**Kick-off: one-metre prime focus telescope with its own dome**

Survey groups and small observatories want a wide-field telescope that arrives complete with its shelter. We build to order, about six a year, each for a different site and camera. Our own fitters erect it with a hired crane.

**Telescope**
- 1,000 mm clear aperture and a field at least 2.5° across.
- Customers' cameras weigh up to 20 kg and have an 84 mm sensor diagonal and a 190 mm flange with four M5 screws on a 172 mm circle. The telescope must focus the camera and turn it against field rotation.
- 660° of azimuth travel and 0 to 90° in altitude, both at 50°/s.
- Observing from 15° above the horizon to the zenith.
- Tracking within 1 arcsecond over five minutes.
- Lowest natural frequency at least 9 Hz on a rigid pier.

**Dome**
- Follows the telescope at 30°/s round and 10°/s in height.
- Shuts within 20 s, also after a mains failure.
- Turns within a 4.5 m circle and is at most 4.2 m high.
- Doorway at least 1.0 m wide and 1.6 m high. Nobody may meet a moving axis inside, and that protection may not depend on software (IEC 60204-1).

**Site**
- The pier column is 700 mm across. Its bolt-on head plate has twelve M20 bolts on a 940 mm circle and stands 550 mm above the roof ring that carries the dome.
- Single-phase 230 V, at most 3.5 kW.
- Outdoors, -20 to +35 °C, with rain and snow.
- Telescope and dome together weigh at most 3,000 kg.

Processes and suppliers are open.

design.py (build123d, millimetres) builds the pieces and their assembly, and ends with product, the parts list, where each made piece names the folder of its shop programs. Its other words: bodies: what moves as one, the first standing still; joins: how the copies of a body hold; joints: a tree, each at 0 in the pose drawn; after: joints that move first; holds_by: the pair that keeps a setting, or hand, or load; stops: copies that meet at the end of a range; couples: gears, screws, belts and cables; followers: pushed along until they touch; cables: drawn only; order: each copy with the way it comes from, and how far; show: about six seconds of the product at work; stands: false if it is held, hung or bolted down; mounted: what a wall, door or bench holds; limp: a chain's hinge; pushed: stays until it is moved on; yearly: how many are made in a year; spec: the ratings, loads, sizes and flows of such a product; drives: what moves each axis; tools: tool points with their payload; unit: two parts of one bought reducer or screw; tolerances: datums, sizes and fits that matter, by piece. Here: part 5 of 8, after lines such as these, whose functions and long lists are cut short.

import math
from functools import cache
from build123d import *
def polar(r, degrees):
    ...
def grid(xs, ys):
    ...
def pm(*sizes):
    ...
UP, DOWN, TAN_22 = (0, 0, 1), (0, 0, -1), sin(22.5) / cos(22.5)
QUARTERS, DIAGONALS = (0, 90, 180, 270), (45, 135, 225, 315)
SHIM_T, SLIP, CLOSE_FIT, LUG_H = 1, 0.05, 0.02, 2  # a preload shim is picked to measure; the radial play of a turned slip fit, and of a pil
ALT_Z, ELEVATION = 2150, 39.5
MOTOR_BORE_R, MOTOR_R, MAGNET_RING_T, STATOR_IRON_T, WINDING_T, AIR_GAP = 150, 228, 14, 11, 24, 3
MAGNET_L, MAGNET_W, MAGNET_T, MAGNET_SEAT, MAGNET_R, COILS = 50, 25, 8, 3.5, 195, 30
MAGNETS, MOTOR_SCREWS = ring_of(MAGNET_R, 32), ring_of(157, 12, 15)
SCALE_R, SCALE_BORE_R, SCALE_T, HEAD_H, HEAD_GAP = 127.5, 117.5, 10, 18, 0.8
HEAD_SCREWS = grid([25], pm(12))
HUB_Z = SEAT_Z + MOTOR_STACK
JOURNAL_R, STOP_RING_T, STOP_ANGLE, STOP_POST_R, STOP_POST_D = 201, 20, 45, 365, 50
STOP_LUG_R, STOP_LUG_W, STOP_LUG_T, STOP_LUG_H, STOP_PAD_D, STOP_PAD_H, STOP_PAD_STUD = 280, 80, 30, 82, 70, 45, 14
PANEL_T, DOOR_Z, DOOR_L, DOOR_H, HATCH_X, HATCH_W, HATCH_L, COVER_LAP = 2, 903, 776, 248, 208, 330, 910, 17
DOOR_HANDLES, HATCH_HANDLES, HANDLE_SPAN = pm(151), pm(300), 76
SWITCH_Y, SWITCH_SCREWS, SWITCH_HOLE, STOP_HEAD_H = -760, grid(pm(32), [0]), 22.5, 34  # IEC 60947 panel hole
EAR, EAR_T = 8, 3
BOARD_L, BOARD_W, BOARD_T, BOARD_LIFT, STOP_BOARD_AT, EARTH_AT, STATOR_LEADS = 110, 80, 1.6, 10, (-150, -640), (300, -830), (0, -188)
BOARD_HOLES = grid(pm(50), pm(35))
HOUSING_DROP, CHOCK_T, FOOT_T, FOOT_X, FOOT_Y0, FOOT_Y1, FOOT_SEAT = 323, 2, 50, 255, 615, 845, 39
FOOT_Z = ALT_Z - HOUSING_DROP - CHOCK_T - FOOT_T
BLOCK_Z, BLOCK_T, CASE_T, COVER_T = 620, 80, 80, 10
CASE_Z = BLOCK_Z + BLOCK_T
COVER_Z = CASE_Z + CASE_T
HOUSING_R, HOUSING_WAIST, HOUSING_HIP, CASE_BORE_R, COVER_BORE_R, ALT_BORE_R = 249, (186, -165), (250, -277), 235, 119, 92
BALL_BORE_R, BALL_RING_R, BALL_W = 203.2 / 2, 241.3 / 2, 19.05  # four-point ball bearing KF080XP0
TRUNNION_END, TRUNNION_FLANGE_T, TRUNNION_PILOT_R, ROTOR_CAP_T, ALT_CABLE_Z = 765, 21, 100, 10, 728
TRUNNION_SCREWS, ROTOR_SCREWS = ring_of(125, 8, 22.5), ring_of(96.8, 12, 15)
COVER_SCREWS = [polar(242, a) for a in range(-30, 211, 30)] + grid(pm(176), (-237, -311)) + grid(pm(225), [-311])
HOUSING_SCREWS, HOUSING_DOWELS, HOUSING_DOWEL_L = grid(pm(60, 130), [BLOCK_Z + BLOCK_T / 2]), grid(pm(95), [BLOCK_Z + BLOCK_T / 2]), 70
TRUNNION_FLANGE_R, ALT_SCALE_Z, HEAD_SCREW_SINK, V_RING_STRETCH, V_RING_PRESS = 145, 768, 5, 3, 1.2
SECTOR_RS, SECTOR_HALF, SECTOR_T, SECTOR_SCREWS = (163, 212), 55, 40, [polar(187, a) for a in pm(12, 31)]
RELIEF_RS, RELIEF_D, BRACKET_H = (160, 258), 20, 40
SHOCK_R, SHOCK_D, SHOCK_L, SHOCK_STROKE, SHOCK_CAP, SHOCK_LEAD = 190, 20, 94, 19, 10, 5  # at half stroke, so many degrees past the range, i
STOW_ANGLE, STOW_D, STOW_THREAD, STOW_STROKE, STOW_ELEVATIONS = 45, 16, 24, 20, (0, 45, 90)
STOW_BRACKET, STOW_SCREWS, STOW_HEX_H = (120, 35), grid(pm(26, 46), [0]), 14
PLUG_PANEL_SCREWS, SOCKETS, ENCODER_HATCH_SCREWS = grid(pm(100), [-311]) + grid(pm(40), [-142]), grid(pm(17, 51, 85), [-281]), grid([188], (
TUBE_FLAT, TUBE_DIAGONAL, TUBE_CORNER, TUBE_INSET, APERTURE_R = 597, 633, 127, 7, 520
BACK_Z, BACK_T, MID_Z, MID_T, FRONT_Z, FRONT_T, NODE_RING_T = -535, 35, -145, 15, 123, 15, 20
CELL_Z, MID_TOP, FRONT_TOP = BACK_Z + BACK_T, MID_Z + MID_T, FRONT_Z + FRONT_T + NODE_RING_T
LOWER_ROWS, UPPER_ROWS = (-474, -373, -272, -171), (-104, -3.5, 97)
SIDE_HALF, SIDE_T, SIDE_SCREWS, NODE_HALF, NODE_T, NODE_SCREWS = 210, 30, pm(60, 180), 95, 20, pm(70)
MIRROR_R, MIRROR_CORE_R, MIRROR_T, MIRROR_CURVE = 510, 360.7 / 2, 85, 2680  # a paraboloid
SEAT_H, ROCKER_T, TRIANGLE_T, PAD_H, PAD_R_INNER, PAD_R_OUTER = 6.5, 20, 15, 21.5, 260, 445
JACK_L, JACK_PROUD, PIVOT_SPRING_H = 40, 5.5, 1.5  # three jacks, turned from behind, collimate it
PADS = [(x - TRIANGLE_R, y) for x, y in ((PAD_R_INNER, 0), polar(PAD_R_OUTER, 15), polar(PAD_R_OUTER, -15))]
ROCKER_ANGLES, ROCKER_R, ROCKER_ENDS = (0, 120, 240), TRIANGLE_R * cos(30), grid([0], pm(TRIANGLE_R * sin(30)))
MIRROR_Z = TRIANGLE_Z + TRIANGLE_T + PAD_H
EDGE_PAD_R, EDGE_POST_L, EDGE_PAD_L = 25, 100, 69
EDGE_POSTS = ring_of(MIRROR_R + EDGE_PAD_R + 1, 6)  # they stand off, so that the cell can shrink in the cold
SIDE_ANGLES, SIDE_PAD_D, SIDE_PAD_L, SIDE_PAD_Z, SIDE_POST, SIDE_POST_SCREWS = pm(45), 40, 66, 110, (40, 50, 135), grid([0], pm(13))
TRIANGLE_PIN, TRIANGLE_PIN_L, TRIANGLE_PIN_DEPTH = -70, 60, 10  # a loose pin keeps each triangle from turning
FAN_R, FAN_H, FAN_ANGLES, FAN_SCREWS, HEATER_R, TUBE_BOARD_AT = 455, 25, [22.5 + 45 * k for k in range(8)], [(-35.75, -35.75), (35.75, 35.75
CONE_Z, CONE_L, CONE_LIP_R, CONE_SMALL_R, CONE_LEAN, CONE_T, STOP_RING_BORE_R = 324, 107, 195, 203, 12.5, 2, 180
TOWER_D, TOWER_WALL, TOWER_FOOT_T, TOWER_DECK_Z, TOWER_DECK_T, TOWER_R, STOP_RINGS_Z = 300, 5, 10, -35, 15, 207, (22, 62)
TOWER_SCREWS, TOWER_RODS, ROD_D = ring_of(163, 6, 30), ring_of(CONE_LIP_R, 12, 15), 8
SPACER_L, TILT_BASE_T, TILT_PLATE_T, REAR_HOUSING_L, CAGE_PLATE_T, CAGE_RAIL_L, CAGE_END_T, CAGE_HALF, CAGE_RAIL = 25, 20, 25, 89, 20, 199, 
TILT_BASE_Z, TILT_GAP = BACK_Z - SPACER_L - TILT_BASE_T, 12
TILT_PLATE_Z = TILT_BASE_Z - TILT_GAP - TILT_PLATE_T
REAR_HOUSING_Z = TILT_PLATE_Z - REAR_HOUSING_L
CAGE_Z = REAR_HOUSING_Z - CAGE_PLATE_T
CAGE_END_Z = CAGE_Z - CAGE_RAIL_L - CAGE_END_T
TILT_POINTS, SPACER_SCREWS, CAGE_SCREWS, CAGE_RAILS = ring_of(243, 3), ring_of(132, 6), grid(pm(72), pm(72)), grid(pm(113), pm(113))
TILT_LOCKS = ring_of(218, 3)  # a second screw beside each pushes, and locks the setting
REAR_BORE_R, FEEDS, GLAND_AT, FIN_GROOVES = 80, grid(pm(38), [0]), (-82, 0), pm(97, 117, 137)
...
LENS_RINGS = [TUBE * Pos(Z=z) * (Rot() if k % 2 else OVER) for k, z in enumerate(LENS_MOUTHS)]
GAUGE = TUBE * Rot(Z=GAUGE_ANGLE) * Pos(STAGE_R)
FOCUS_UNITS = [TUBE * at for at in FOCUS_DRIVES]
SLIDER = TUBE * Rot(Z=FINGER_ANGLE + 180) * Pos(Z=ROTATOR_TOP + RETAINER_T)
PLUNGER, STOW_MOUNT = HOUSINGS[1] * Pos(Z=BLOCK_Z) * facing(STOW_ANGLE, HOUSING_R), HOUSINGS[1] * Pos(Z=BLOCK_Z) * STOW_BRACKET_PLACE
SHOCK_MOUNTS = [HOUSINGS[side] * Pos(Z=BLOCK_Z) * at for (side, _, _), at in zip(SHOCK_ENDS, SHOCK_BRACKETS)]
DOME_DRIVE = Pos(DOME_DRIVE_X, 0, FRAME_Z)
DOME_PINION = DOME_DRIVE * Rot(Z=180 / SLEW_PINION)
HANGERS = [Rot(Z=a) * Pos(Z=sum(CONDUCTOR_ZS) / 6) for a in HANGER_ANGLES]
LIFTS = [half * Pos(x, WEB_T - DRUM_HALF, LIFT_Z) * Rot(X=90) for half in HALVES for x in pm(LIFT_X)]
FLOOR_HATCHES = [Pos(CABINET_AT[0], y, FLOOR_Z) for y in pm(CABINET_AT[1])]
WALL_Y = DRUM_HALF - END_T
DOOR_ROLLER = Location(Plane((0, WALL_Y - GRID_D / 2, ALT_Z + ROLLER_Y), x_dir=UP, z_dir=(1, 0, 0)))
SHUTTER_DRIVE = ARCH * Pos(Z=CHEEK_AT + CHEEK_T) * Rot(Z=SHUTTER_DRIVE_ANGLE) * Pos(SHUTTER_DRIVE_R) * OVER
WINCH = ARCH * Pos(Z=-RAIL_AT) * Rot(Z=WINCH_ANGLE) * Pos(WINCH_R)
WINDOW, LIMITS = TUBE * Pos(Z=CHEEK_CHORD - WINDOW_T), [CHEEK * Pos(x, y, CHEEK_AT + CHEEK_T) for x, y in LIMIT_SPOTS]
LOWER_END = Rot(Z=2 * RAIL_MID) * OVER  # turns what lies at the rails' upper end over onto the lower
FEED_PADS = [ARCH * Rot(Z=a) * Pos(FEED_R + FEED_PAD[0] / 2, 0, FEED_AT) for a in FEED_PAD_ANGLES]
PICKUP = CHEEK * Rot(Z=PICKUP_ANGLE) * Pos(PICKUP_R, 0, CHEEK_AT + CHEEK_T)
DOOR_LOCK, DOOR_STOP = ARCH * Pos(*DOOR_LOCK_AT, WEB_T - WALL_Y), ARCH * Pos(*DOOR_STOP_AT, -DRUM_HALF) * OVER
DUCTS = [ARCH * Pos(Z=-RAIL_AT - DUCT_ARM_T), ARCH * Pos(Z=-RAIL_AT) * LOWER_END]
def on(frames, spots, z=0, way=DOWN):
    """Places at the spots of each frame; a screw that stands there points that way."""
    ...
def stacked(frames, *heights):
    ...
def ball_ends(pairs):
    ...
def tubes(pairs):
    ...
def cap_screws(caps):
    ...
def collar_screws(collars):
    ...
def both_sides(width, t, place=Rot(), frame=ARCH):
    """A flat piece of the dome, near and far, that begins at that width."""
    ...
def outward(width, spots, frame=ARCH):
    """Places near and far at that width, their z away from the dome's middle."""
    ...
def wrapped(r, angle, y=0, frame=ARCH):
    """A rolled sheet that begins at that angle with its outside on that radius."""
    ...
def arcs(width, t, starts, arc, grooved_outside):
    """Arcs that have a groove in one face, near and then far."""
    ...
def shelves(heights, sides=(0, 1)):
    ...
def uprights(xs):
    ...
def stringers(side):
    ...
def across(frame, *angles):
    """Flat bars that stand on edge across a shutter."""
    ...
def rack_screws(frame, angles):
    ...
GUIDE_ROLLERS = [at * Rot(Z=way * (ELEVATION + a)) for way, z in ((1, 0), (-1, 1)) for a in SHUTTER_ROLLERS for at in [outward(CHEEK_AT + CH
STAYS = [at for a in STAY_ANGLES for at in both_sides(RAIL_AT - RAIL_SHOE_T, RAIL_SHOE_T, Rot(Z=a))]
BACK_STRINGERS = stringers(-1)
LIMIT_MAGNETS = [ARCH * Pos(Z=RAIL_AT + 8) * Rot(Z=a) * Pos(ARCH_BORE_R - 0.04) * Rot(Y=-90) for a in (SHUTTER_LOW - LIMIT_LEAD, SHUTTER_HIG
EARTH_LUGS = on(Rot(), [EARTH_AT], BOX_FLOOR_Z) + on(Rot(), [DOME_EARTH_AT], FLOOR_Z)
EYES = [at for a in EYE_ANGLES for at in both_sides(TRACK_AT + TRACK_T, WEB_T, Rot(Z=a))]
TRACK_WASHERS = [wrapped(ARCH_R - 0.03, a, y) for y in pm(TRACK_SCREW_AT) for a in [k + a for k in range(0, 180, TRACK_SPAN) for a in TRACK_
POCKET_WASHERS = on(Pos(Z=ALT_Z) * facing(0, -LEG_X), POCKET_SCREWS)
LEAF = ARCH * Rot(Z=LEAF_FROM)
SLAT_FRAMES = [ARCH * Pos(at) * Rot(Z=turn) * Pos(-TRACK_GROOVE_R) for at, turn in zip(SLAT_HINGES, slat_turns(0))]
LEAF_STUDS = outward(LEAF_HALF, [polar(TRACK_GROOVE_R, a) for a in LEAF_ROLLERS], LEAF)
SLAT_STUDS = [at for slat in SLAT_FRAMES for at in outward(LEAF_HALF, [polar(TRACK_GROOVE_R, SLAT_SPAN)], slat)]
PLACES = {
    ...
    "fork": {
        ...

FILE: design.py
        "Stow screw": on(STOW_MOUNT, STOW_SCREWS, BRACKET_H - sunk(10)),
        "Housing screw": on(HALVES, HOUSING_SCREWS, FOOT_Z, UP),
        "Housing chock": stacked(HALVES, FOOT_Z + FOOT_T),
        "Housing dowel": on(HALVES, HOUSING_DOWELS, FOOT_Z),
        "Altitude bearing outer": stacked(HOUSINGS, BLOCK_Z) + stacked(ARCH, CASE_Z - BALL_W),
        "Motor case": stacked(HOUSINGS, CASE_Z),
        "Housing cover": stacked(ARCH, COVER_Z),
        "Idle cover": stacked(HOUSINGS[1], COVER_Z),
        "Altitude read head": on(ARCH, [(SCALE_R + HEAD_GAP, 0)], COVER_Z - HEAD_H),
        "Altitude head screw": on(ARCH, read_head(SCALE_R), COVER_Z + COVER_T - HEAD_SCREW_SINK),
        "Stow plunger": [PLUNGER],
        "Case screw": on(HOUSINGS, COVER_SCREWS, COVER_Z + COVER_T),
        "Plug panel": stacked(HOUSINGS, COVER_Z + COVER_T),
        "Panel socket": on(HOUSINGS, SOCKETS, COVER_Z + COVER_T + PANEL_T),
        "Socket nut": on(HOUSINGS, SOCKETS, COVER_Z + COVER_T, UP),
        "Encoder hatch": stacked(HOUSINGS, COVER_Z + COVER_T),
        "Plug panel screw": on(HOUSINGS, PLUG_PANEL_SCREWS + ENCODER_HATCH_SCREWS, COVER_Z + COVER_T + PANEL_T),
        "Lifting lug": [h * Pos(0, HOUSING_R, BLOCK_Z + BLOCK_T / 2) * Rot(X=-90) for h in HOUSINGS],
    },
    "stop ring": {
        "Azimuth stop ring": [Pos(Z=HUB_Z) * Rot(Z=STOP_ANGLE + 180)],
    },
    "stow pin": {
        "Stow pin": [PLUNGER],
    },
    "tube": {
        "Node ring": stacked(TUBE, FRONT_Z + FRONT_T),
        "Front ring": stacked(TUBE, FRONT_Z),
        "Corner post": [TUBE * at for at in CORNERS],
        "Front corner screw": on(TUBE, CORNER_SCREWS, FRONT_TOP),
        "Trunnion plate": stacked(TRUNNIONS, TUBE_FLAT - SIDE_T),
        "Node plate": stacked(DIAGONAL_FACES, PANEL_T - NODE_T),
        "Front frame screw": on(TUBE, FRAME_SCREWS, FRONT_TOP),
        "Mid ring": stacked(TUBE, MID_Z),
        "Mid frame screw": on(TUBE, FRAME_SCREWS, MID_Z, UP),
        "Trunnion": stacked(TRUNNIONS, TUBE_FLAT),
        "Trunnion screw": on(TRUNNIONS, TRUNNION_SCREWS, TUBE_FLAT - SIDE_T, UP),
        "Stop sector": stacked(TRUNNIONS, TUBE_FLAT),
        "Sector screw": on(TRUNNIONS, SECTOR_SCREWS, TUBE_FLAT - SIDE_T, UP),
        "V-ring": stacked(TRUNNIONS, BLOCK_Z),
        "Altitude bearing inner": stacked(TRUNNIONS, BLOCK_Z) + stacked(TRUNNIONS[0], CASE_Z - BALL_W),
        "Bearing spacer": stacked(TRUNNIONS[1], BLOCK_Z + BALL_W),
        "Rotor shim": stacked(TRUNNIONS, TRUNNION_END - SHIM_T),
        "Rotor hub": stacked(TRUNNIONS, CASE_Z),
        "Rotor screw": on(TRUNNIONS, ROTOR_SCREWS, TRUNNION_END + ROTOR_CAP_T),
        "Altitude magnet ring": [ALTITUDE_ROTOR],
        "Altitude ring screw": on(ALTITUDE_ROTOR, MOTOR_SCREWS, MAGNET_RING_T),
        "Altitude magnet": [ALTITUDE_ROTOR * Pos(Z=MAGNET_RING_T) * at for at in PolarLocations(MAGNET_R, len(MAGNETS))],
        "Altitude magnet screw": on(ALTITUDE_ROTOR, MAGNETS, MAGNET_RING_T + MAGNET_SEAT),
        "Altitude encoder ring": stacked(TRUNNIONS[0], ALT_SCALE_Z),
        "Back plate": stacked(TUBE, BACK_Z),
        "Back corner screw": on(TUBE, CORNER_SCREWS, BACK_Z, UP),
        "Fan": [TUBE * at for at in FANS],
        "Fan screw": on([TUBE * at for at in FANS], FAN_SCREWS, FAN_H),
        "Tube board standoff": on(TUBE_BOARD, BOARD_HOLES),
        "Tube board": stacked(TUBE_BOARD, BOARD_LIFT),
        "Tube board screw": on(TUBE_BOARD, BOARD_HOLES, BOARD_LIFT + BOARD_T),
        "Mirror jack": stacked(ROCKERS, -SEAT_H),
        "Rocker seat": stacked(ROCKERS, -SEAT_H),
        "Rocker": ROCKERS,
        "Rocker spring": stacked(ROCKERS, ROCKER_T),
        "Rocker screw": stacked(ROCKERS, ROCKER_T + PIVOT_SPRING_H),
        "Triangle seat": stacked(TRIANGLES, -SEAT_H),
        "Triangle": TRIANGLES,
        "Triangle spring": stacked(TRIANGLES, TRIANGLE_T),
        "Triangle screw": stacked(TRIANGLES, TRIANGLE_T + PIVOT_SPRING_H),
        "Mirror pad": on(TRIANGLES, PADS, TRIANGLE_T),
        "Triangle pin": on(TUBE, TRIANGLE_PINS, CELL_Z - TRIANGLE_PIN_DEPTH),
        "Mirror": stacked(TUBE, MIRROR_Z),
        "Mirror heater": [TUBE * Rot(Z=a + 60) * Pos(HEATER_R, 0, MIRROR_Z) * OVER for a in ROCKER_ANGLES],
        "Mirror sensor": [TUBE * Pos(-MIRROR_CORE_R - 30, 0, MIRROR_Z) * OVER],
        "Edge post": on(TUBE, EDGE_POSTS, CELL_Z),
        "Edge post screw": on(TUBE, EDGE_POSTS + hung(SIDE_POSTS, SIDE_POST_SCREWS), BACK_Z, UP),
        "Edge pad": on(TUBE, EDGE_POSTS, CELL_Z + EDGE_POST_L),
        "Edge pad screw": on(TUBE, EDGE_POSTS, CELL_Z + EDGE_POST_L + EDGE_PAD_L),
        "Side post": [TUBE * at for at in SIDE_POSTS],
        "Side pad": [TUBE * at * Pos(-SIDE_POST[0] / 2, 0, SIDE_PAD_Z) * Rot(Y=-90) for at in SIDE_POSTS],
        "Tower foot": stacked(TUBE, CELL_Z),
        "Tower tube": stacked(TUBE, CELL_Z + TOWER_FOOT_T),
        "Tower deck": stacked(TUBE, TOWER_DECK_Z),
        "Tower rod": on(TUBE, TOWER_RODS, TOWER_DECK_Z + TOWER_DECK_T),
        "Stop ring": stacked(TUBE, *STOP_RINGS_Z),
        "Baffle cone": [TUBE * Pos(Z=CONE_Z) * OVER],
        "Tower screw": on(TUBE, TOWER_SCREWS, BACK_Z, UP),
        "Wide panel": SQUARE_FACES,
        "Narrow panel": DIAGONAL_FACES,
        "Upper panel": SQUARE_FACES[::2],
        "Strip panel": DIAGONAL_FACES + [face * Pos(Y=MID_TOP + FRONT_Z) * Rot(Z=180) for face in DIAGONAL_FACES],
        "Panel screw": on(SQUARE_FACES, panel_screws(0, LOWER_ROWS), PANEL_T) + on(SQUARE_FACES[::2], panel_screws(0, UPPER_ROWS), PANEL_T) + on(DIAGONAL_FACES, panel_screws(1, LOWER_ROWS + UPPER_ROWS), PANEL_T),
        "Knob lug": [LUG],
        "Lug screw": on(TUBE, KNOB_LUG_SCREWS, CELL_Z),
        "Push knob": on(LUG, [(0, KNOB_DROP)], 0, UP),
        "Rear spacer": stacked(TUBE, BACK_Z - SPACER_L),
        "Tilt base": stacked(TUBE, TILT_BASE_Z),
        "Spacer screw": on(TUBE, SPACER_SCREWS, TILT_BASE_Z, UP),
        "Tilt seat": on(TUBE, TILT_POINTS, TILT_BASE_Z - TILT_GAP),
        "Tilt plate": stacked(TUBE, TILT_PLATE_Z),
        "Tilt screw": on(TUBE, TILT_POINTS, TILT_PLATE_Z, UP) + on(TUBE, TILT_LOCKS, TILT_BASE_Z - 55, UP),
        "Rear housing": stacked(TUBE, REAR_HOUSING_Z),
        "Cage plate": stacked(TUBE, CAGE_Z),
        "Cage rail": on(TUBE, CAGE_RAILS, CAGE_Z - CAGE_RAIL_L),
        "Cage end": stacked(TUBE, CAGE_END_Z),
        "Cage screw": on(TUBE, CAGE_SCREWS, CAGE_Z, UP),
        "Feed-through": on(TUBE, FEEDS, CAGE_END_Z, UP),
        "Cable gland": on(TUBE, [GLAND_AT], CAGE_END_Z, UP),
        "Trim weight": stacked(TUBE, CAGE_END_Z + CAGE_END_T),
        "Trim screw": on(TUBE, TRIM_BOLTS, CAGE_END_Z + CAGE_END_T + TRIM[2]),
        "Cable blade": [TUBE * BLADE],
        "Blade screw": on(TUBE * BLADE, BLADE_SCREWS, BLADE_T),
        "Low truss block": [low for low, _ in TRUSS],
        "Low block screw": on(TUBE, FRONT_BLOCK_SCREWS, FRONT_Z, UP),
        "Truss tube": tubes(TRUSS),
        "Truss end": ball_ends(TRUSS),
        "Low truss cap": [low for low, _ in TRUSS],
        "Low cap screw": cap_screws([low for low, _ in TRUSS]),
        "High truss block": [high for _, high in TRUSS],
        "High truss cap": [high for _, high in TRUSS],
        "High cap screw": cap_screws([high for _, high in TRUSS]),
        "Ring flange": stacked(TUBE, RING_Z, RING_TOP - RING_T),
        "High block screw": on(TUBE, RING_BLOCK_SCREWS, RING_Z + RING_T),
        "Ring post": RING_POSTS,
        "Ring wall": [TUBE * at for at in RING_WALLS],
        "Lower post screw": on(TUBE, RING_POST_BOLTS, RING_Z, UP),
        "Lower wall screw": on(TUBE, RING_WALL_SCREWS, RING_Z, UP),
        "Upper post screw": on(TUBE, RING_POST_BOLTS, RING_TOP),
        "Upper wall screw": on(TUBE, RING_WALL_SCREWS, RING_TOP),
        "Vane": [TUBE * Rot(Z=a) * Pos(0, VANE_T / 2, RING_MID) * Rot(X=90) for a in QUARTERS],
        "Vane washer": on(RING_POSTS, grid([0], VANE_BOLTS[::2]), RING_POST_T),
        "Vane bolt": on(RING_POSTS, grid([0], VANE_BOLTS[::2]), RING_POST_T + VANE_WASHER_T),
        "Vane middle bolt": stacked(RING_POSTS, RING_POST_T),
        "Vane screw": on(HEAD_FACES, grid([0], VANE_SCREWS), 0, UP),
        "Head floor": stacked(TUBE, HEAD_Z),
        "Head wall": [TUBE * at for at in HEAD_WALLS],
        "Head floor screw": on(TUBE, HEAD_WALL_SCREWS, HEAD_Z, UP),
        "Head lid": stacked(TUBE, HEAD_LID_Z),
        "Head lid screw": on(TUBE, HEAD_WALL_SCREWS, HEAD_LID_Z + HEAD_LID_T),
        "Head drive": [TUBE * HEAD_DRIVE_PLACE],
        "Head drive screw": on(TUBE * HEAD_DRIVE_PLACE, ears(HEAD_DRIVE[0]), EAR_T),
        "Shroud": [TUBE * walled(0, SHROUD_R, 0, SHROUD_PLATE_Z)],
        "Shroud plate": stacked(TUBE, SHROUD_PLATE_Z),
        "Shroud post": on(TUBE, SHROUD_POSTS, SHROUD_PLATE_Z + SHROUD_PLATE_T),
        "Shroud screw": on(TUBE, SHROUD_POSTS, SHROUD_PLATE_Z, UP),
        "Front barrel": [TUBE],
        "Rear barrel": [TUBE],
        "Barrel screw": on(TUBE, BARREL_SCREWS, HEAD_FLOOR + BARREL_FLANGE_T),
        "First lens": [TUBE],
        "Second lens": [TUBE],
        "Third lens": [TUBE],
        "Fourth lens": [TUBE],
        "First cord": stacked(LENS_RINGS[0], -CORD_GAP / 2),
        "First lens ring": [LENS_RINGS[0]],
        "Second cord": stacked(LENS_RINGS[1], -CORD_GAP / 2),
        "Second lens ring": [LENS_RINGS[1]],
        "Third cord": stacked(LENS_RINGS[2], -CORD_GAP / 2),
        "Third lens ring": [LENS_RINGS[2]],
        "Fourth cord": stacked(LENS_RINGS[3], -CORD_GAP / 2),
        "Fourth lens ring": [LENS_RINGS[3]],
        "Lens ring screw": [at for ring, spots in zip(LENS_RINGS, LENS_RING_SCREWS) for at in on(ring, spots, LENS_RING_T)],
        "Guide rod": on(TUBE, GUIDES, HEAD_FLOOR),
        "Lower rod screw": on(TUBE, GUIDES, HEAD_Z, UP),
        "Lower collar": COLLARS[:3],
        "Lower collar screw": collar_screws(COLLARS[:3]),
        "Upper collar": COLLARS[3:],
        "Upper collar screw": collar_screws(COLLARS[3:]),
        "Focus motor": FOCUS_UNITS,
        "Focus motor screw": on(FOCUS_UNITS, FOCUS_MOTOR_SCREWS, -8, UP),
        "Focus read head": on(GAUGE, [(8.8, 0)], HEAD_FLOOR),
    },
    "focus screw": {
        "Focus screw": FOCUS_UNITS,
    },
    "stage": {
        "Focus nut": stacked(FOCUS_UNITS, STAGE_Z - HEAD_Z),
        "Focus stage": stacked(TUBE, STAGE_Z),
        "Nut screw": on(FOCUS_UNITS, NUT_SCREWS, ROTATOR_Z - HEAD_Z),
        "Ball bushing": on(TUBE, GUIDES, STAGE_Z),
        "Focus scale": on(GAUGE, [(0.5, 0)], STAGE_Z),
        "Rotator housing": stacked(TUBE, ROTATOR_Z),
        "Rotator stator": stacked(TUBE, RING_MOTOR_Z),
        "Rotator bearing outer": stacked(TUBE, ROTATOR_TOP - CROSS_W),
        "Bearing retainer": stacked(TUBE, ROTATOR_TOP),
        "Rotator screw": on(TUBE, ROTATOR_SCREWS, ROTATOR_TOP + RETAINER_T),
        "Rotator read head": on(TUBE, [(CAMERA_SCALE_R + HEAD_GAP, 0)], ROTATOR_TOP + RETAINER_T),
        "Rotator head screw": on(TUBE, read_head(CAMERA_SCALE_R), CAMERA_Z),
        "Slider screw": on(SLIDER, [polar(SLIDER_R, a) for a in SLIDER_PINS]),
    },
    "rotator": {
        "Camera sleeve": stacked(TUBE, RING_MOTOR_Z),
        "Rotator bearing inner": stacked(TUBE, ROTATOR_TOP - CROSS_W),
        "Rotator rotor": stacked(TUBE, RING_MOTOR_Z),
        "Rotator encoder ring": stacked(TUBE, CAMERA_Z - SCALE_T),
        "Camera": stacked(TUBE, CAMERA_Z),
        "Camera screw": on(TUBE, CAMERA_SCREWS, CAMERA_Z + 6),
        "Stop finger": [TUBE * Pos(Z=FINGER_Z) * facing(FINGER_ANGLE, CAMERA_SCALE_R - FINGER_L)],
    },
    "stop slider": {
        "Stop slider": [SLIDER],
    },
    "dome": {
        "Slewing ring inner": stacked(Rot(), SLEW_Z + SLEW_LIFT),
        "Drum foot": stacked(Rot(), SLEW_TOP),
        "Slewing screw": on(Rot(), SLEW_SCREWS, SLEW_Z + SLEW_LIFT + SLEW_SINK, UP),
        "Ring drum": [walled(90, SLEW_BORE_R, 0, FLOOR_Z - FLOOR_T)],
        "Drum flange": stacked(Rot(), FLOOR_Z - FLOOR_T - DRUM_FOOT_T),
        "Drum screw": on(Rot(), DRUM_SCREWS, FLOOR_Z + FLOOR_RING_T),
        "Floor half": [Pos(Z=FLOOR_Z) * OVER, Pos(Z=FLOOR_Z - FLOOR_T)],
        "Floor ring": stacked(Rot(), FLOOR_Z),
        "Floor beam": [Pos(Z=FRAME_Z) * facing(0, x) for x in BEAMS_X],
        "Left web": [Pos(0, y, FRAME_Z) * Rot(X=90) for y in (WEB_T - DRUM_HALF, DRUM_HALF)],
        "Right web": [Pos(0, y, FRAME_Z) * Rot(X=90) for y in (WEB_T - DRUM_HALF, DRUM_HALF)],
        "Middle web": [Pos(0, y, FRAME_Z) * Rot(X=90) for y in (MID_WEB_Y, DRUM_HALF)],
        "Drive web": [Pos(0, y, FRAME_Z) * Rot(X=90) for y in (-DRIVE_WEB_Y, DRIVE_WEB_Y + WEB_T)],
        "Cabinet bearer": on(Rot(), [(0, CABINET_AT[1] + y) for y, _ in ears(CABINET[0])], CABINET_Z - FLOOR_T),
        "Drive plate": stacked(DOME_DRIVE, -DRIVE_PLATE_T),
        "Lock plate": [Pos(LOCK_X, 0, FLOOR_Z)],
        "Back rib": both_sides(RIB_AT, RIB_T),
        "Front rib": both_sides(RIB_AT, RIB_T),
        "Back stringer": BACK_STRINGERS,
        "Cable bush": on(BACK_STRINGERS[len(BACK_STRINGERS) // 2:], [(STRINGER_W / 2, STRINGER_HOLE)], GRID_T),
        "Floor bush": on(Rot(), [FLOOR_WAY], FLOOR_Z),
        "Front stringer": stringers(1),
        "Back end rib": both_sides(END_RIB_AT, RIB_T),
        "Front end rib": both_sides(END_RIB_AT, RIB_T),
        "End hoop": [ARCH * Pos(Z=END_RIB_AT + RIB_T - END_HOOP_T) * Rot(Z=FRONT_RIB_END + k * END_HOOP_SPAN) for k in (0, 1)],

        "Pocket skin": [Pos(Z=ALT_Z) * facing(0, -FRAME_X)],
        "Leg skin": [Pos(Z=ALT_Z) * facing(0, LEG_X)],
        "Back belly": [wrapped(SKIN_R, 180)],
        "Front belly": [wrapped(SKIN_R, -BELLY)],
        "Arch skin": [half * wrapped(SKIN_R, a, SLIT_HALF) for half in HALVES for a in (0, 90)],
        "Roof skin": [wrapped(SKIN_R, SLIT_TO)],
        "Lower wall": stacked(ARCH, -DRUM_HALF),
        "Upper wall": stacked(ARCH, -DRUM_HALF),
        "Sill upright": uprights(SILL_XS),
        "Sill shelf": shelves([SILL_Y - GRID_T / 2], [0]),
        "Door jamb": on(Rot(), grid(pm(DOORWAY_X + JAMB_W / 2), [WALL_Y - GRID_D / 2]), ALT_Z + SILL_Y),
        "Door sill": stacked(ARCH, -WALL_Y),
        "Inner upright": uprights(pm(GRID_XS[0])),
        "Middle upright": uprights(pm(GRID_XS[1])),
        "Outer upright": uprights(pm(GRID_XS[2])),
        "Top upright": uprights(TOP_XS),
        "Long shelf": shelves([GRID_PITCH * k for k in SHELVES["Long"][1]]),
        "Middle shelf": shelves([GRID_PITCH * k for k in SHELVES["Middle"][1]]),
        "Short shelf": shelves([GRID_PITCH * k for k in SHELVES["Short"][1]]),
        "Stub shelf": shelves([STUB_SHELF_Y], [1]),
        "Top shelf": shelves(TOP_SHELF_YS, [0]),
        "Roller door": [DOOR_ROLLER],
        "Door screw": on(DOOR_ROLLER, grid(ROLLER_SCREWS, [0]), JAMB_X) + on(DOOR_ROLLER, grid(ROLLER_SCREWS, [0]), -JAMB_X, UP),
        "Lifting pan": LIFTS,
        "Lifting ring": LIFTS,
        "Pan screw": on(LIFTS, LIFT_SCREWS, WEB_T),
        "Hanger": HANGERS,
        "Hanger screw": [h * Pos(SLEW_BORE_R - DRUM_T - 0.03, 0, z) * Rot(Y=-90) for h in HANGERS for z in HANGER_SCREWS],
        "Earth rail": [Rot(Z=CONDUCTOR_JOINTS[0] + a + 0.1) * Pos(Z=CONDUCTOR_ZS[0]) for a in (0, 180)],
        "Live rail": [Rot(Z=joint + a + 0.1) * Pos(Z=z) for joint, z in zip(CONDUCTOR_JOINTS[1:], CONDUCTOR_ZS[1:]) for a in (0, 180)],
        "Rail joint": [Rot(Z=joint + a) * Pos(Z=z) for joint, z in zip(CONDUCTOR_JOINTS, CONDUCTOR_ZS) for a in (0, 180)],
        "Dome cabinet": [CABINET_PLACE],
        "Cabinet screw": on(CABINET_PLACE, ears(CABINET[0]), EAR_T),
        "Floor hatch": FLOOR_HATCHES,
        "Floor hatch screw": on(FLOOR_HATCHES, FLOOR_HATCH_SCREWS, FLOOR_HATCH[2]),
        "Dome earth lug": EARTH_LUGS[1:],
        "Dome earth screw": stacked(EARTH_LUGS[1], LUG_H),
        "Stow switch": [Pos(LOCK_X, 0, FLOOR_Z + FLOOR_RING_T)],
        "Stow switch screw": on(Pos(LOCK_X), LOCK_SCREWS, FLOOR_Z + FLOOR_RING_T + 5),
        "Dome gearmotor": [DOME_DRIVE],
        "Dome drive screw": on(DOME_DRIVE, DOME_DRIVE_SCREWS, -DRIVE_PLATE_T - 2, UP),
        "Dome drive washer": on(DOME_DRIVE, DOME_DRIVE_SCREWS, -DRIVE_PLATE_T - 2),
        "Dome drive nut": on(DOME_DRIVE, DOME_DRIVE_SCREWS, 15),
        "Track": arcs(TRACK_AT, TRACK_T, range(0, 180, TRACK_SPAN), TRACK_SPAN, False),
        "End track": arcs(TRACK_AT, TRACK_T, [-END_TRACK_SPAN], END_TRACK_SPAN, False),
        "Sealing washer": TRACK_WASHERS + POCKET_WASHERS,
        "Track screw": stacked(TRACK_WASHERS, SEAL_WASHER_T),
        "Lifting eye": EYES,
        "Eye screw": outward(TRACK_AT + TRACK_T + WEB_T, [polar(EYE_R, a + b) for a in EYE_ANGLES for b in pm(EYE_BOLT)]),
        "Pocket plate": both_sides(TRACK_AT, TRACK_T),
        "Pocket head": both_sides(TRACK_AT, TRACK_T),
        "Pocket screw": stacked(POCKET_WASHERS, SEAL_WASHER_T),
        "Pocket tie": on(ARCH, TIES, -TRACK_AT - TRACK_T - WEB_T),
        "Tie flange": outward(TRACK_AT + TRACK_T, TIES),
        "Stop pin": [at * OVER for at in outward(TRACK_AT + TRACK_GROOVE_D, [polar(TRACK_GROOVE_R, SHUT_PIN), OPEN_PIN])] + outward(RAIL_AT + RAIL_T - GROOVE_D, [polar(GROOVE_R, a) for a in SHUTTER_PINS]),
        "Slit kerb": both_sides(SLIT_HALF, KERB_W),
        "Shutter rail": arcs(RAIL_AT, RAIL_T, (RAIL_FROM, RAIL_MID), RAIL_SPAN, True),
        "Rail splice": both_sides(RAIL_AT - RAIL_SHOE_T, RAIL_SHOE_T),
        "Rail shoe": both_sides(RAIL_AT - RAIL_SHOE_T, RAIL_SHOE_T) + both_sides(RAIL_AT, -RAIL_SHOE_T, LOWER_END),
        "Splice screw": [at * OVER for at in outward(RAIL_AT - RAIL_SHOE_T, rail_bolts(RAIL_MID, -1) + rail_bolts(RAIL_MID, 1))],
        "Rail stay": STAYS,
        "Stay screw": [at * OVER for at in outward(RAIL_AT - RAIL_SHOE_T, [polar(STAY_BOLT_R, a + b) for a in STAY_ANGLES for b in STAY_BOLTS])],
        "Limit magnet": LIMIT_MAGNETS,
        "Shoe screw": [at * OVER for at in outward(RAIL_AT - RAIL_SHOE_T, rail_bolts(RAIL_FROM, 1) + rail_bolts(RAIL_MID + RAIL_SPAN, -1))],
        "Shoe bolt": on(ARCH, SHOE_BOLTS + turned_over(SHOE_BOLTS), RAIL_AT) + on(ARCH, SHOE_BOLTS + turned_over(SHOE_BOLTS), -RAIL_AT - DUCT_ARM_T, UP),
        "Shoe nut": [at * OVER for at in outward(RIB_AT, SHOE_BOLTS + turned_over(SHOE_BOLTS))],
        "Shutter rack": stacked(ARCH, RAIL_AT + RAIL_T),
        "Rack screw": on(ARCH, [polar(RACK_SCREW_R, a) for a in RACK_SCREW_ANGLES], RAIL_AT + RAIL_T + RACK_T),
        "Rail screw": on(ARCH, [polar(RACK_SCREW_R, a) for a in RAIL_HOLE_ANGLES[9:]], RAIL_AT + RAIL_T),
        "Duct arm": DUCTS,
        "Duct cap": [ARCH * Pos(x, y, -RAIL_AT) for x, y in [DUCT_AT] + turned_over([DUCT_AT])],
        "Air duct": on(ARCH, [DUCT_AT] + turned_over([DUCT_AT]), -RAIL_AT - DUCT_ARM_T - DUCT_L),
        "Leaf gearmotor": [WINCH],
        "Nut plate": stacked(ARCH, RAIL_SHOE_T - RAIL_AT),
        "Leaf drive screw": on(WINCH, winch_holes(), -WINCH_T, UP),
        "Leaf switch": [wrapped(ARCH_R - 0.05, LEAF_SWITCH_ANGLE, LEAF_SWITCH_AT)],
        "Feed pad": FEED_PADS,
        "Feed rail": stacked(ARCH, FEED_AT),
        "Feed screw": [wrapped(FEED_R - FEED_BACK, a, -FEED_AT) for a in FEED_PAD_ANGLES],
        "Safety edge": [ARCH],
        "Door switch": [DOOR_LOCK],
        "Door switch screw": on(DOOR_LOCK, DOOR_LOCK_SCREWS, DOOR_LOCK_SIZE[2]),
        "Door stop body": [DOOR_STOP],
        "Door stop head": [DOOR_STOP],
        "Door stop screw": on(DOOR_STOP, SWITCH_SCREWS, 9),
        "Door stop nut": on(DOOR_STOP, SWITCH_SCREWS, -END_T, UP),
    },
    "dome pinion": {
        "Dome shaft": [DOME_PINION],
        "Dome pinion": stacked(DOME_PINION, PINION_Z - FRAME_Z),
        "Pinion washer": stacked(DOME_PINION, PINION_Z - FRAME_Z - PINION_WASHER_T),
        "Pinion screw": on(DOME_PINION, [(0, 0)], PINION_Z - FRAME_Z - PINION_WASHER_T, UP),
    },
    "shutter": {
        "Shutter cheek": both_sides(CHEEK_AT, CHEEK_T, Rot(Z=ELEVATION)),
        "Inner cheek": both_sides(SHUTTER_HALF - WEB_T, WEB_T, Rot(Z=ELEVATION)),
        "Shutter bar": across(ARCH, *SHUTTER_BARS),
        "Shutter skin": [wrapped(SHUTTER_R + SHUTTER_T, SHUTTER_FROM)],
        "Guide roller": GUIDE_ROLLERS,
        "Roller screw": on(GUIDE_ROLLERS, SHUTTER_ROLLER_SCREWS, 6),
        "Window plate": [WINDOW],
        "Window screw": on(WINDOW, grid(WINDOW_SCREWS, pm(CHEEK_AT + CHEEK_T / 2)), 0, UP),
        "Shutter gearmotor": [SHUTTER_DRIVE],
        "Shutter drive screw": on(SHUTTER_DRIVE, SHUTTER_DRIVE_SCREWS, -10, UP),
        "Limit switch": LIMITS,
        "Limit screw": on(LIMITS, LIMIT_SCREWS, 16),
        "Shutter collector": [PICKUP],
        "Collector screw": on(PICKUP, PICKUP_SCREWS, 6),
    },
    "shutter pinion": {
        "Shutter shaft": [SHUTTER_DRIVE],
        "Shutter pinion": stacked(SHUTTER_DRIVE, 12),
    },
    "leaf": {
        "Leaf skin": [wrapped(LEAF_R + LEAF_T, LEAF_FROM)],
        "Leaf bar": both_sides(LEAF_HALF - LEAF_BAR_T, LEAF_BAR_T, Rot(Z=LEAF_FROM)),
        "Curtain rib": across(LEAF, *LEAF_RIBS),
        "End seal": [LEAF * Rot(Z=LEAF_RIBS[0])],
        "Leaf roller": LEAF_STUDS,
        "Roller sleeve": stacked(LEAF_STUDS, -LEAF_BAR_T - HINGE_L),
        "Roller nut": on(LEAF_STUDS, [(0, 0)], -LEAF_BAR_T - HINGE_L, UP),
        "Leaf rack": stacked(LEAF, -LEAF_RACK_AT - LEAF_RACK_T),
        "Leaf rack screw": rack_screws(LEAF, LEAF_RACK_SCREWS),
        "Limit magnet": [wrapped(LEAF_R - 0.02, LEAF_SWITCH_ANGLE - LEAF_MAGNET_LEAD, LEAF_MAGNET_AT)],
    },
    "slat": {
        "Slat skin": [wrapped(LEAF_R + LEAF_T, SLAT_GAP, 0, slat) for slat in SLAT_FRAMES],
        "Slat bar": [at for slat in SLAT_FRAMES for at in both_sides(LEAF_HALF - LEAF_BAR_T, LEAF_BAR_T, frame=slat)],
        "Hinge lug": [at for slat in SLAT_FRAMES for at in both_sides(HINGE_LUG_AT, HINGE_LUG_T, frame=slat)],
        "Hinge rib": [at for slat in SLAT_FRAMES for at in across(slat, SLAT_RIBS[0])],
        "Curtain rib": [at for slat in SLAT_FRAMES for at in across(slat, SLAT_RIBS[1])],
        "Leaf roller": SLAT_STUDS,
        "Roller sleeve": stacked(SLAT_STUDS, -LEAF_BAR_T - HINGE_L),
        "Roller nut": on(SLAT_STUDS, [(0, 0)], -LEAF_BAR_T - HINGE_L, UP),
        "Slat rack": stacked(SLAT_FRAMES, -LEAF_RACK_AT - LEAF_RACK_T),
        "Leaf rack screw": [at for slat in SLAT_FRAMES for at in rack_screws(slat, SLAT_RACK_SCREWS)],
        "End seal": [SLAT_FRAMES[-1] * Rot(Z=SLAT_RIBS[1])],
        "Limit magnet": [wrapped(LEAF_R - 0.02, SHUT_MAGNET, LEAF_MAGNET_AT, SLAT_FRAMES[-1])],
    },
    **{f"slat {k}": {"Slat seal": [slat] * (k in SEALS_AHEAD) + [slat * Rot(Z=SLAT_SPAN) * OVER] * (k in SEALS_BEHIND)} for k, slat in enumerate(SLAT_FRAMES, 1)},
    "leaf pinion": {
        "Leaf shaft": [WINCH],
        "Leaf pinion": stacked(WINCH, 26),
    },
}
SHARED = {"focus screw": len(FOCUS_UNITS), "slat": SLATS}  # several bodies, each with its share; the last has what there is only one of
OWNERS = [(name, body if body not in SHARED else f"{body} {k * SHARED[body] // len(ats) + 1 if len(ats) > 1 else SHARED[body]}", at)
          for body, places in PLACES.items() for name, ats in places.items() for k, at in enumerate(ats)]
AT = {name: [at for other, _, at in OWNERS if other == name] for name, _, _ in OWNERS}
LEAF_RIB_COPIES, SLAT_RIB_COPIES = range(1, len(LEAF_RIBS) + 1), range(len(LEAF_RIBS) + 1, len(AT["Curtain rib"]) + 1)
CAP, BUTTON = "ISO4762", "ISO7380"
SCREWS = {
    "Inlet screw": (CAP, 4, 12), "Hub screw": (CAP, 12, 40), "Motor screw": (CAP, 6, 25), "Magnet screw": (CAP, 4, 16), "Preload screw": (CAP, 8, 35),
    "Cage post screw": (CAP, 12, 55), "Hoop screw": (BUTTON, 6, 16), "Read head screw": (CAP, 4, 25), "Earth screw": (CAP, 5, 12), "Unit screw": (CAP, 5, 12),
    "Board screw": (CAP, 3, 6), "Switch screw": (BUTTON, 5, 16), "Handle screw": (BUTTON, 4, 8), "Cover screw": (BUTTON, 5, 8), "Deck block screw": (CAP, 10, 25),
    "Post screw": (CAP, 8, 20), "Foot block screw": (CAP, 10, 55), "Clamp cap screw": (CAP, 6, 45), "Shock screw": (CAP, 8, 50), "Housing screw": (CAP, 12, 70),
    "Case screw": (CAP, 6, 100), "Plug panel screw": (BUTTON, 4, 10), "Corner screw": (CAP, 5, 45), "Front frame screw": (CAP, 8, 50), "Mid frame screw": (CAP, 8, 30),
    "Trunnion screw": (CAP, 8, 45), "Sector screw": (CAP, 10, 50), "Rotor screw": (CAP, 5, 20), "Fan screw": (CAP, 4, 35), "Rocker screw": (CAP, 10, 45),
    "Triangle screw": (CAP, 10, 40), "Edge post screw": (CAP, 10, 55), "Edge pad screw": (CAP, 10, 90), "Tower screw": (CAP, 6, 45), "Panel screw": (BUTTON, 5, 10),
    "Lug screw": (CAP, 6, 45), "Spacer screw": (CAP, 8, 60), "Tilt screw": (CAP, 10, 55), "Cage screw": (CAP, 8, 130), "Blade screw": (CAP, 5, 12),
    "Low block screw": (CAP, 10, 50), "High block screw": (CAP, 10, 30), "Lower post screw": (CAP, 8, 30), "Wall screw": (BUTTON, 5, 25), "Upper post screw": (BUTTON, 8, 30),
    "Vane bolt": (CAP, 6, 40), "Vane middle bolt": (CAP, 6, 35), "Vane screw": (CAP, 6, 25), "Head floor screw": (CAP, 5, 30), "Head lid screw": (CAP, 5, 25),
    "Shroud screw": (CAP, 8, 60), "Barrel screw": (CAP, 5, 45), "Lower rod screw": (CAP, 6, 30), "Collar screw": (CAP, 4, 12), "Focus motor screw": (CAP, 5, 20),
    "Nut screw": (CAP, 4, 30), "Rotator screw": (CAP, 5, 70), "Camera screw": (CAP, 5, 16), "Slewing screw": (CAP, 12, 55), "Drum screw": (CAP, 10, 45),
    "Door screw": (CAP, 6, 35), "Pan screw": (BUTTON, 6, 16), "Hanger screw": (BUTTON, 5, 12), "Stow switch screw": (CAP, 6, 16), "Dome drive screw": (CAP, 10, 45),
    "Track screw": (BUTTON, 6, 16), "Eye screw": (CAP, 6, 20), "Rail fixing screw": (CAP, 8, 25), "Shoe bolt": (CAP, 8, 30), "Rack screw": (BUTTON, 8, 25),
    "Leaf drive screw": (CAP, 6, 55), "Pinion screw": (CAP, 12, 45), "Carriage screw": (CAP, 5, 16), "Window screw": (BUTTON, 5, 16), "Shutter drive screw": (CAP, 6, 20),
    "Limit screw": (CAP, 5, 25), "Leaf rack screw": (BUTTON, 5, 8), "Lens ring screw": (CAP, 3, 10), "Trim screw": (CAP, 10, 25), "Spare screw": (CAP, 10, 90),
    "Altitude head screw": (CAP, 4, 16), "Floor hatch screw": (BUTTON, 5, 16), "Rail screw": (BUTTON, 8, 16), "Door switch screw": (CAP, 5, 40),
    "Door stop screw": (BUTTON, 5, 20),
}
# Items of the parts list that serve in several places
USES = {
    "Clamp cap screw": ("Fork cap screw", "Inner cap screw", "Low cap screw", "High cap screw"), "Motor screw": ("Azimuth ring screw", "Altitude ring screw", "Stator screw", "Liner screw"),
    "Magnet screw": ("Azimuth magnet screw", "Altitude magnet screw"), "Unit screw": ("Unit screw", "Head drive screw", "Cabinet screw", "Feed screw"),
    "Earth screw": ("Earth screw", "Dome earth screw"), "Foot block screw": ("Foot block screw", "Cross block screw"), "Rail fixing screw": ("Splice screw", "Stay screw", "Shoe screw"),
    "Corner screw": ("Front corner screw", "Back corner screw"), "Sector screw": ("Sector screw", "Stow screw"), "Track screw": ("Track screw", "Pocket screw"),
    "Collar screw": ("Lower collar screw", "Upper collar screw"), "Board screw": ("Stop board screw", "Tube board screw"), "Wall screw": ("Lower wall screw", "Upper wall screw"),
    "Read head screw": ("Read head screw", "Rotator head screw"), "Hub screw": ("Hub screw", "Spindle screw"), "Carriage screw": ("Roller screw", "Collector screw"),
    "Board standoff": ("Stop board standoff", "Tube board standoff"), "Pivot seat": ("Rocker seat", "Triangle seat"), "Pivot spring": ("Rocker spring", "Triangle spring"),
}
ITEM = {name: name for name in AT} | {use: item for item, uses in USES.items() for use in uses}


def copies(name, *numbers):
    uses = USES.get(ITEM[name], [name])
    before = sum(len(AT[use]) for use in uses[:uses.index(name)])
    return [f"{ITEM[name]}-{before + k}" for k in numbers or range(1, len(AT[name]) + 1)]


def share(name, k, parts=2):
    """The numbers of the copies in the k-th of so many equal parts."""
    count = len(AT[name]) // parts
    return range(count * (k - 1) + 1, count * k + 1)


def joined(kind, many, few, *only):
    """Joins the copies of one piece, in their order, to those of another that has as many or fewer."""
    a, b = copies(many), copies(few, *only)
    return [[copy, b[k * len(b) // len(a)], kind] for k, copy in enumerate(a)]


def all_joined(kind, name, *others):
    return [[a, b, kind] for a in copies(name) for other in others for b in (copies(other) if other in AT else [other])]


def heading(at, way):
    return [round(v, 6) + 0 for v in (at * Pos(way)).position - at.position]


def put(name, way=UP, travel=80, only=(), singly=False):
    """Steps that bring a piece's copies in from a way in the piece's own axes."""
    steps = {}
    for k, copy in zip(only or range(1, len(AT[name]) + 1), copies(name, *only)):
        start = heading(AT[name][k - 1], way)
        steps.setdefault(copy if singly else str(start), {"put": [], "from": start, "travel": travel})["put"].append(copy)
    return list(steps.values())


def screwed(*names, only=(), more=2):
    return [step for name in names for step in put(name, UP, SCREWS[ITEM[name]][2] + more, only)]


def reached(name, travel, then, way=UP):
    """Steps for copies that lie behind something: then(place) gives the further moves of each one's way."""
    return [{"put": [copy], "path": [[v * travel for v in heading(at, way)], *map(list, then(at.position))]} for copy, at in zip(copies(name), AT[name])]


def to_middle(at):
    """Part of the way toward the altitude axis."""
    return [(-at.X / 4, 0, (ALT_Z - at.Z) / 4)]


def together(names, number, way=UP, travel=80):
    """The parts of one bought unit."""
    return [put(names[0], way, travel, [number])[0] | {"put": [f"{name}-{number}" for name in names]}]


def group(name, steps, frame, way, travel):
    return [{"group": name, "steps": steps}, {"put": ["@" + name], "from": heading(frame, way), "travel": travel}]


def strut(tube, number, end, first, clamp):
    steps = put(tube, only=[number]) + put(end, DOWN, 40, [first, first + 1])
    return group(f"{tube.lower()} {number}", steps, clamp, (0, 1, 0), 300)


def lens_steps(name, k):
    way = UP if k % 2 else DOWN
    return put(f"{name} lens", way) + put(f"{name} cord") + put(f"{name} lens ring") + screwed("Lens ring screw", only=range(8 * k + 1, 8 * k + 9), more=25)


def block_steps(k):
    """A bearing block with its liner and its two shock absorbers."""
    steps = put("Bearing block", only=[k]) + put("Bearing liner", travel=90, only=[k]) + screwed("Liner screw", only=share("Liner screw", k))
    for n in share("Shock bracket", k):
        steps += group(f"shock {n}", put("Shock bracket", only=[n]) + put("Shock absorber", DOWN, 80, [n]) + put("Shock nut", only=[n]), SHOCK_MOUNTS[n - 1], UP, 60)
    return steps + screwed("Shock screw", only=share("Shock screw", k))


def thread(d, start, end, spots=((0, 0),), male=False):
    pitch = {3: 0.5, 4: 0.7, 5: 0.8, 6: 1, 8: 1.25, 10: 1.5, 12: 1.75, 16: 2, 20: 1.5, 24: 2}[d]
    return [{"male": male, "d": d, "pitch": pitch, "from": [x, y, start], "to": [x, y, end]} for x, y in spots]


def made(folder, material, finish):
    return {"folder": folder, "material": material, "finish": finish}


def bought(name, finish, grams, **words):
    return {"bought": name, "finish": finish, "grams": grams, **words}


ALU, SHEET, STEEL, C45, STAINLESS, ACETAL, HDPE = "aluminium 6061-T6", "aluminium 5052-H32", "mild steel S235", "steel C45", "stainless steel 304", "acetal (POM)", "HDPE"
WHITE, GREY, GREY_BLUE, DARK, RED, METAL, ZINC, BLACKED = "#c4c4c4 paint", "#adadad paint", "#919aa8 paint", "#303032 paint", "#a81212 plastic", "steel", "zinc steel", "blackened steel"
BLACK, SLATE, BLUE, BLUE_GREY, LAVENDER, GREY_ANODISED = (f"{colour} anodised aluminium" for colour in ("#26272a", "#454a56", "#0808a8", "#919aa8", "#8e90a6", "#77787c"))
SIDEWAYS, BACKWARD, RIGHT, LEFT = (0, 1, 0), (0, -1, 0), (1, 0, 0), (-1, 0, 0)

PIECES = {
    "Base disc": made("base_disc", STEEL, WHITE),
    "Stop post": made("stop_post", STEEL, WHITE),
    "Mains inlet": bought("flange connector 230 V 16 A with earth, network and stop loop", METAL, 450),
    "Spindle": made("spindle", C45, BLACKED),
    "Spindle dowel": {"bought": "ISO2338 10x32"},
    "Azimuth magnet ring": made("magnet_ring", STEEL, ZINC),
    "Azimuth magnet": bought("neodymium magnet N42SH (150 C) 50 x 25 x 8, counterbored", "nickel", 73),
    "Azimuth bearing cone": bought("tapered roller bearing 87762/87111", METAL, 6400),
    "Nilos ring": bought("Nilos sealing ring for bearing 87762/87111", ZINC, 115),
    "Preload shim": made("preload_shim", STAINLESS, "stainless steel"),
    "Preload ring": made("preload_ring", C45, BLACKED),
    "Azimuth encoder ring": bought("absolute encoder ring 255 mm, stainless", METAL, 540),
    "Slewing ring outer": bought("sealed slewing bearing 980 x 1176, module 6, 194 teeth", "grey steel", 58000),
    "Cage post": made("cage_post", ALU, BLUE_GREY),
    "Collector post": made("collector_post", ALU, BLUE_GREY),
    "Cage hoop": made("cage_hoop", SHEET, BLUE_GREY),
    "Collector": bought("clip-on sprung current collector 25 A", "#8e9ab0 plastic", 60),
    "Azimuth bearing cup": bought("tapered roller bearing 87762/87111", METAL, 3200),
    "Azimuth hub": made("azimuth_hub", C45, BLACKED),
    "Grease nipple": bought("grease nipple DIN 71412 A M8", ZINC, 4, threads=thread(8, 0, -6, male=True)),
    "Stator iron": made("stator_iron", STEEL, ZINC),
    "Motor winding": bought("iron-cored torque motor stator, 30 potted coils of class F with PT1000 sensors, 3-phase 48 V, 20 A rated, 40 A peak", "copper", 9900),
    "Read head": bought("absolute encoder read head 5 V, 26 bit, with battery-backed turn counter", "black plastic", 25),
    "Box floor": made("box_floor", STAINLESS, WHITE),
    "Hub seat": made("hub_seat", STAINLESS, WHITE),
    "Skirt": made("skirt", STAINLESS, WHITE),
    "Keel": made("keel", STAINLESS, WHITE),
    "Stop lug": made("stop_lug", STAINLESS, WHITE),
    "Azimuth buffer": bought("steel-faced polyurethane buffer 70 x 45, stud M12", "black plastic", 380, threads=thread(12, 0, -STOP_PAD_STUD, male=True)),
    "Bulkhead": made("bulkhead", STAINLESS, WHITE),
    "Cross web": made("cross_web", STAINLESS, WHITE),
    "Hub web": made("hub_web", STAINLESS, WHITE),
    "Box side": made("box_side", STAINLESS, WHITE),
    "Box end": made("box_end", STAINLESS, WHITE),
    "Box deck": made("box_deck", STAINLESS, WHITE),
    "Motor supply": bought("fused power supply 230 V to 48 V 42 A", METAL, 2600),
    "Logic supply": bought("fused power supply 230 V to 24 V 14 A", METAL, 700),
    "Controller": bought("fanless motion and image controller 24 V 1 A, with fibre port", BLACK, 1300),
    "Contactor": bought("DC contactor 48 V 60 A with mirror contact, coil 24 V", "grey plastic", 420),
    "Servo drive": bought("brushless servo drive 48 V, 20 A rated, 40 A peak, with quick-stop and motor temperature inputs", "#24408a paint", 900),
    "Braking resistor": bought("cased braking resistor 3.3 ohm with chopper", METAL, 600),
    "Terminal block": bought("fused terminal block 48 V and 24 V, 12 poles", "grey plastic", 180),
    "Earth lug": bought("toothed ring terminal M5", "brass", 3),
    "Board standoff": bought("hexagon standoff M3 x 10, male and female", "brass", 2, threads=thread(3, 0, -6, male=True) + thread(3, BOARD_LIFT, BOARD_LIFT - 7)),
    "Stop board": made("stop_board", "FR4", "green"),
    "Stop button body": bought("emergency stop button 22 mm, 24 V, break contact", "dark grey plastic", 110),
    "Stop button head": bought("emergency stop button 22 mm, 24 V, break contact", RED, 20),
    "Isolator body": bought("two-pole mains isolator switch 230 V 25 A", "dark grey plastic", 180),
    "Isolator knob": bought("two-pole mains isolator switch 230 V 25 A", RED, 25),
    "Access panel": made("access_panel", SHEET, WHITE),
    "Hatch": made("hatch", SHEET, WHITE),
    "Handle": bought("bow handle 76 mm, tapped M4", "#26272a paint", 22, threads=thread(4, 0, 10, grid(pm(HANDLE_SPAN / 2), [0]))),
    "Deck block": made("clamp_block", ALU, BLACK),
    "Centre post": made("centre_post", STEEL, DARK),
    "Post flange": made("post_flange", STEEL, DARK),
    "Post chock": bought("epoxy chocking compound, bedded 2 thick", "#303032 plastic", 30),
    "Housing foot": made("housing_foot", ALU, BLACK),
    "Foot block": made("clamp_block", ALU, BLACK),
    "Cross block": made("clamp_block", ALU, BLACK),
    "Corner strut": made("corner_strut", STEEL, DARK),
    "Cross strut": made("cross_strut", STEEL, DARK),
    "Strut end": made("strut_end", STEEL, DARK),
    "Fork cap": made("clamp_cap", ALU, BLUE),
    "Inner cap": made("clamp_cap", ALU, BLUE),
    "Bearing block": made("bearing_block", ALU, BLACK),
    "Bearing liner": made("bearing_liner", C45, BLACKED),
    "Shock bracket": made("shock_bracket", ALU, BLACK),
    "Shock absorber": bought("self-compensating hydraulic shock absorber M20 x 1.5, stroke 19, 100 J, for -30 C", BLACKED, 180, threads=thread(SHOCK_D, 0, -SHOCK_L, male=True)),
    "Shock nut": {"bought": "ISO4035 M20x1.5"},
    "Stow bracket": made("stow_bracket", ALU, BLACK),
    "Housing chock": bought("epoxy chocking compound, bedded 2 thick", "#303032 plastic", 85),
    "Housing dowel": {"bought": "ISO2338 10x70"},
    "Altitude bearing outer": bought("four-point ball bearing KF080XP0, greased", METAL, 850),
    "Motor case": made("motor_case", ALU, BLACK),
    "Housing cover": made("housing_cover", ALU, BLACK),
    "Idle cover": made("idle_cover", ALU, BLACK),
    "Altitude read head": bought("absolute encoder read head 5 V, 26 bit, tapped M4", "black plastic", 25, threads=thread(4, HEAD_H, 0, HEAD_SCREWS)),
    "Stow plunger": bought("indexing plunger M24 x 2, hardened pin 16, stroke 20, with rest position", METAL, 110, threads=thread(STOW_THREAD, 0, -STOW_BRACKET[1], male=True)),
    "Plug panel": made("plug_panel", SHEET, BLACK),
    "Panel socket": bought("instrument panel socket M20", "black plastic", 18, threads=thread(20, 0, -25, male=True)),
    "Socket nut": bought("lock nut M20 x 1.5", "brass", 6, threads=thread(20, 0, 4)),
    "Encoder hatch": made("encoder_hatch", SHEET, BLACK),
    "Lifting lug": bought("lifting point M12", METAL, 330, threads=thread(12, 0, -20, male=True)),
    "Azimuth stop ring": made("azimuth_stop_ring", STEEL, ZINC),
    "Stow pin": bought("indexing plunger M24 x 2, hardened pin 16, stroke 20, with rest position", BLACKED, 150),
    "Node ring": made("node_ring", ALU, BLACK),
    "Front ring": made("front_ring", ALU, BLACK),
    "Corner post": made("corner_post", SHEET, SLATE),
    "Trunnion plate": made("trunnion_plate", ALU, BLACK),
    "Node plate": made("node_plate", ALU, SLATE),
    "Mid ring": made("mid_ring", ALU, BLACK),
    "Trunnion": made("trunnion", C45, BLACKED),
    "Stop sector": made("stop_sector", ALU, BLACK),
    "V-ring": bought("V-ring seal VA-300, NBR", "black rubber", 130, material="rubber"),
    "Altitude bearing inner": bought("four-point ball bearing KF080XP0, greased", METAL, 750),
    "Bearing spacer": made("bearing_spacer", ALU, BLACK),
    "Rotor shim": made("rotor_shim", STAINLESS, "stainless steel"),
    "Rotor hub": made("rotor_hub", ALU, GREY_ANODISED),
    "Altitude magnet ring": made("magnet_ring", STEEL, ZINC),
    "Altitude magnet": bought("neodymium magnet N42SH (150 C) 50 x 25 x 8, counterbored", "nickel", 73),
    "Altitude encoder ring": bought("absolute encoder ring 255 mm, stainless", METAL, 540),
    "Back plate": made("back_plate", ALU, SLATE),
    "Fan": bought("fan 80 x 25, 24 V 2 W", "black plastic", 85),
    "Tube board": made("tube_board", "FR4", "green"),
    "Mirror jack": bought("self-locking threaded insert M16 x 40 with hexagon socket, tapped M10", METAL, 42, threads=thread(16, 0, -JACK_L, male=True) + thread(10, 0, -22)),
    "Pivot seat": bought("spherical washer and seat DIN 6319 M10", METAL, 12),
    "Rocker": made("rocker", ALU, BLACK),
    "Pivot spring": bought("wave washer DIN 137 B M10", METAL, 2),
    "Triangle": made("triangle", ALU, BLACK),
    "Mirror pad": made("mirror_pad", ACETAL, "white plastic"),
    "Triangle pin": {"bought": "ISO2338 6x60"},
    "Mirror": bought("aluminised fused silica mirror 1020 mm, lightened by 54 %", "chrome", 55300, material="glass"),
    "Mirror heater": bought("self-adhesive heater pad 24 V 20 W with thermostat and thermal fuse", "#c8502a plastic", 20),
    "Mirror sensor": bought("stick-on temperature sensor 10 k", "black plastic", 3),
    "Edge post": made("edge_post", ALU, BLACK),
    "Edge pad": made("edge_pad", ACETAL, "black plastic"),
    "Side post": made("side_post", ALU, BLACK),
    "Side pad": made("side_pad", HDPE, "black plastic"),
    "Tower foot": made("tower_foot", ALU, DARK),
    "Tower tube": made("tower_tube", ALU, DARK),
    "Tower deck": made("tower_deck", ALU, DARK),
    "Tower rod": made("tower_rod", ALU, DARK),
    "Stop ring": made("stop_ring", SHEET, DARK),
    "Baffle cone": made("baffle_cone", SHEET, DARK),
    "Wide panel": made("wide_panel", SHEET, WHITE),
    "Narrow panel": made("narrow_panel", SHEET, WHITE),
    "Upper panel": made("upper_panel", SHEET, WHITE),
    "Strip panel": made("strip_panel", SHEET, WHITE),
    "Knob lug": made("knob_lug", ALU, GREY_ANODISED),
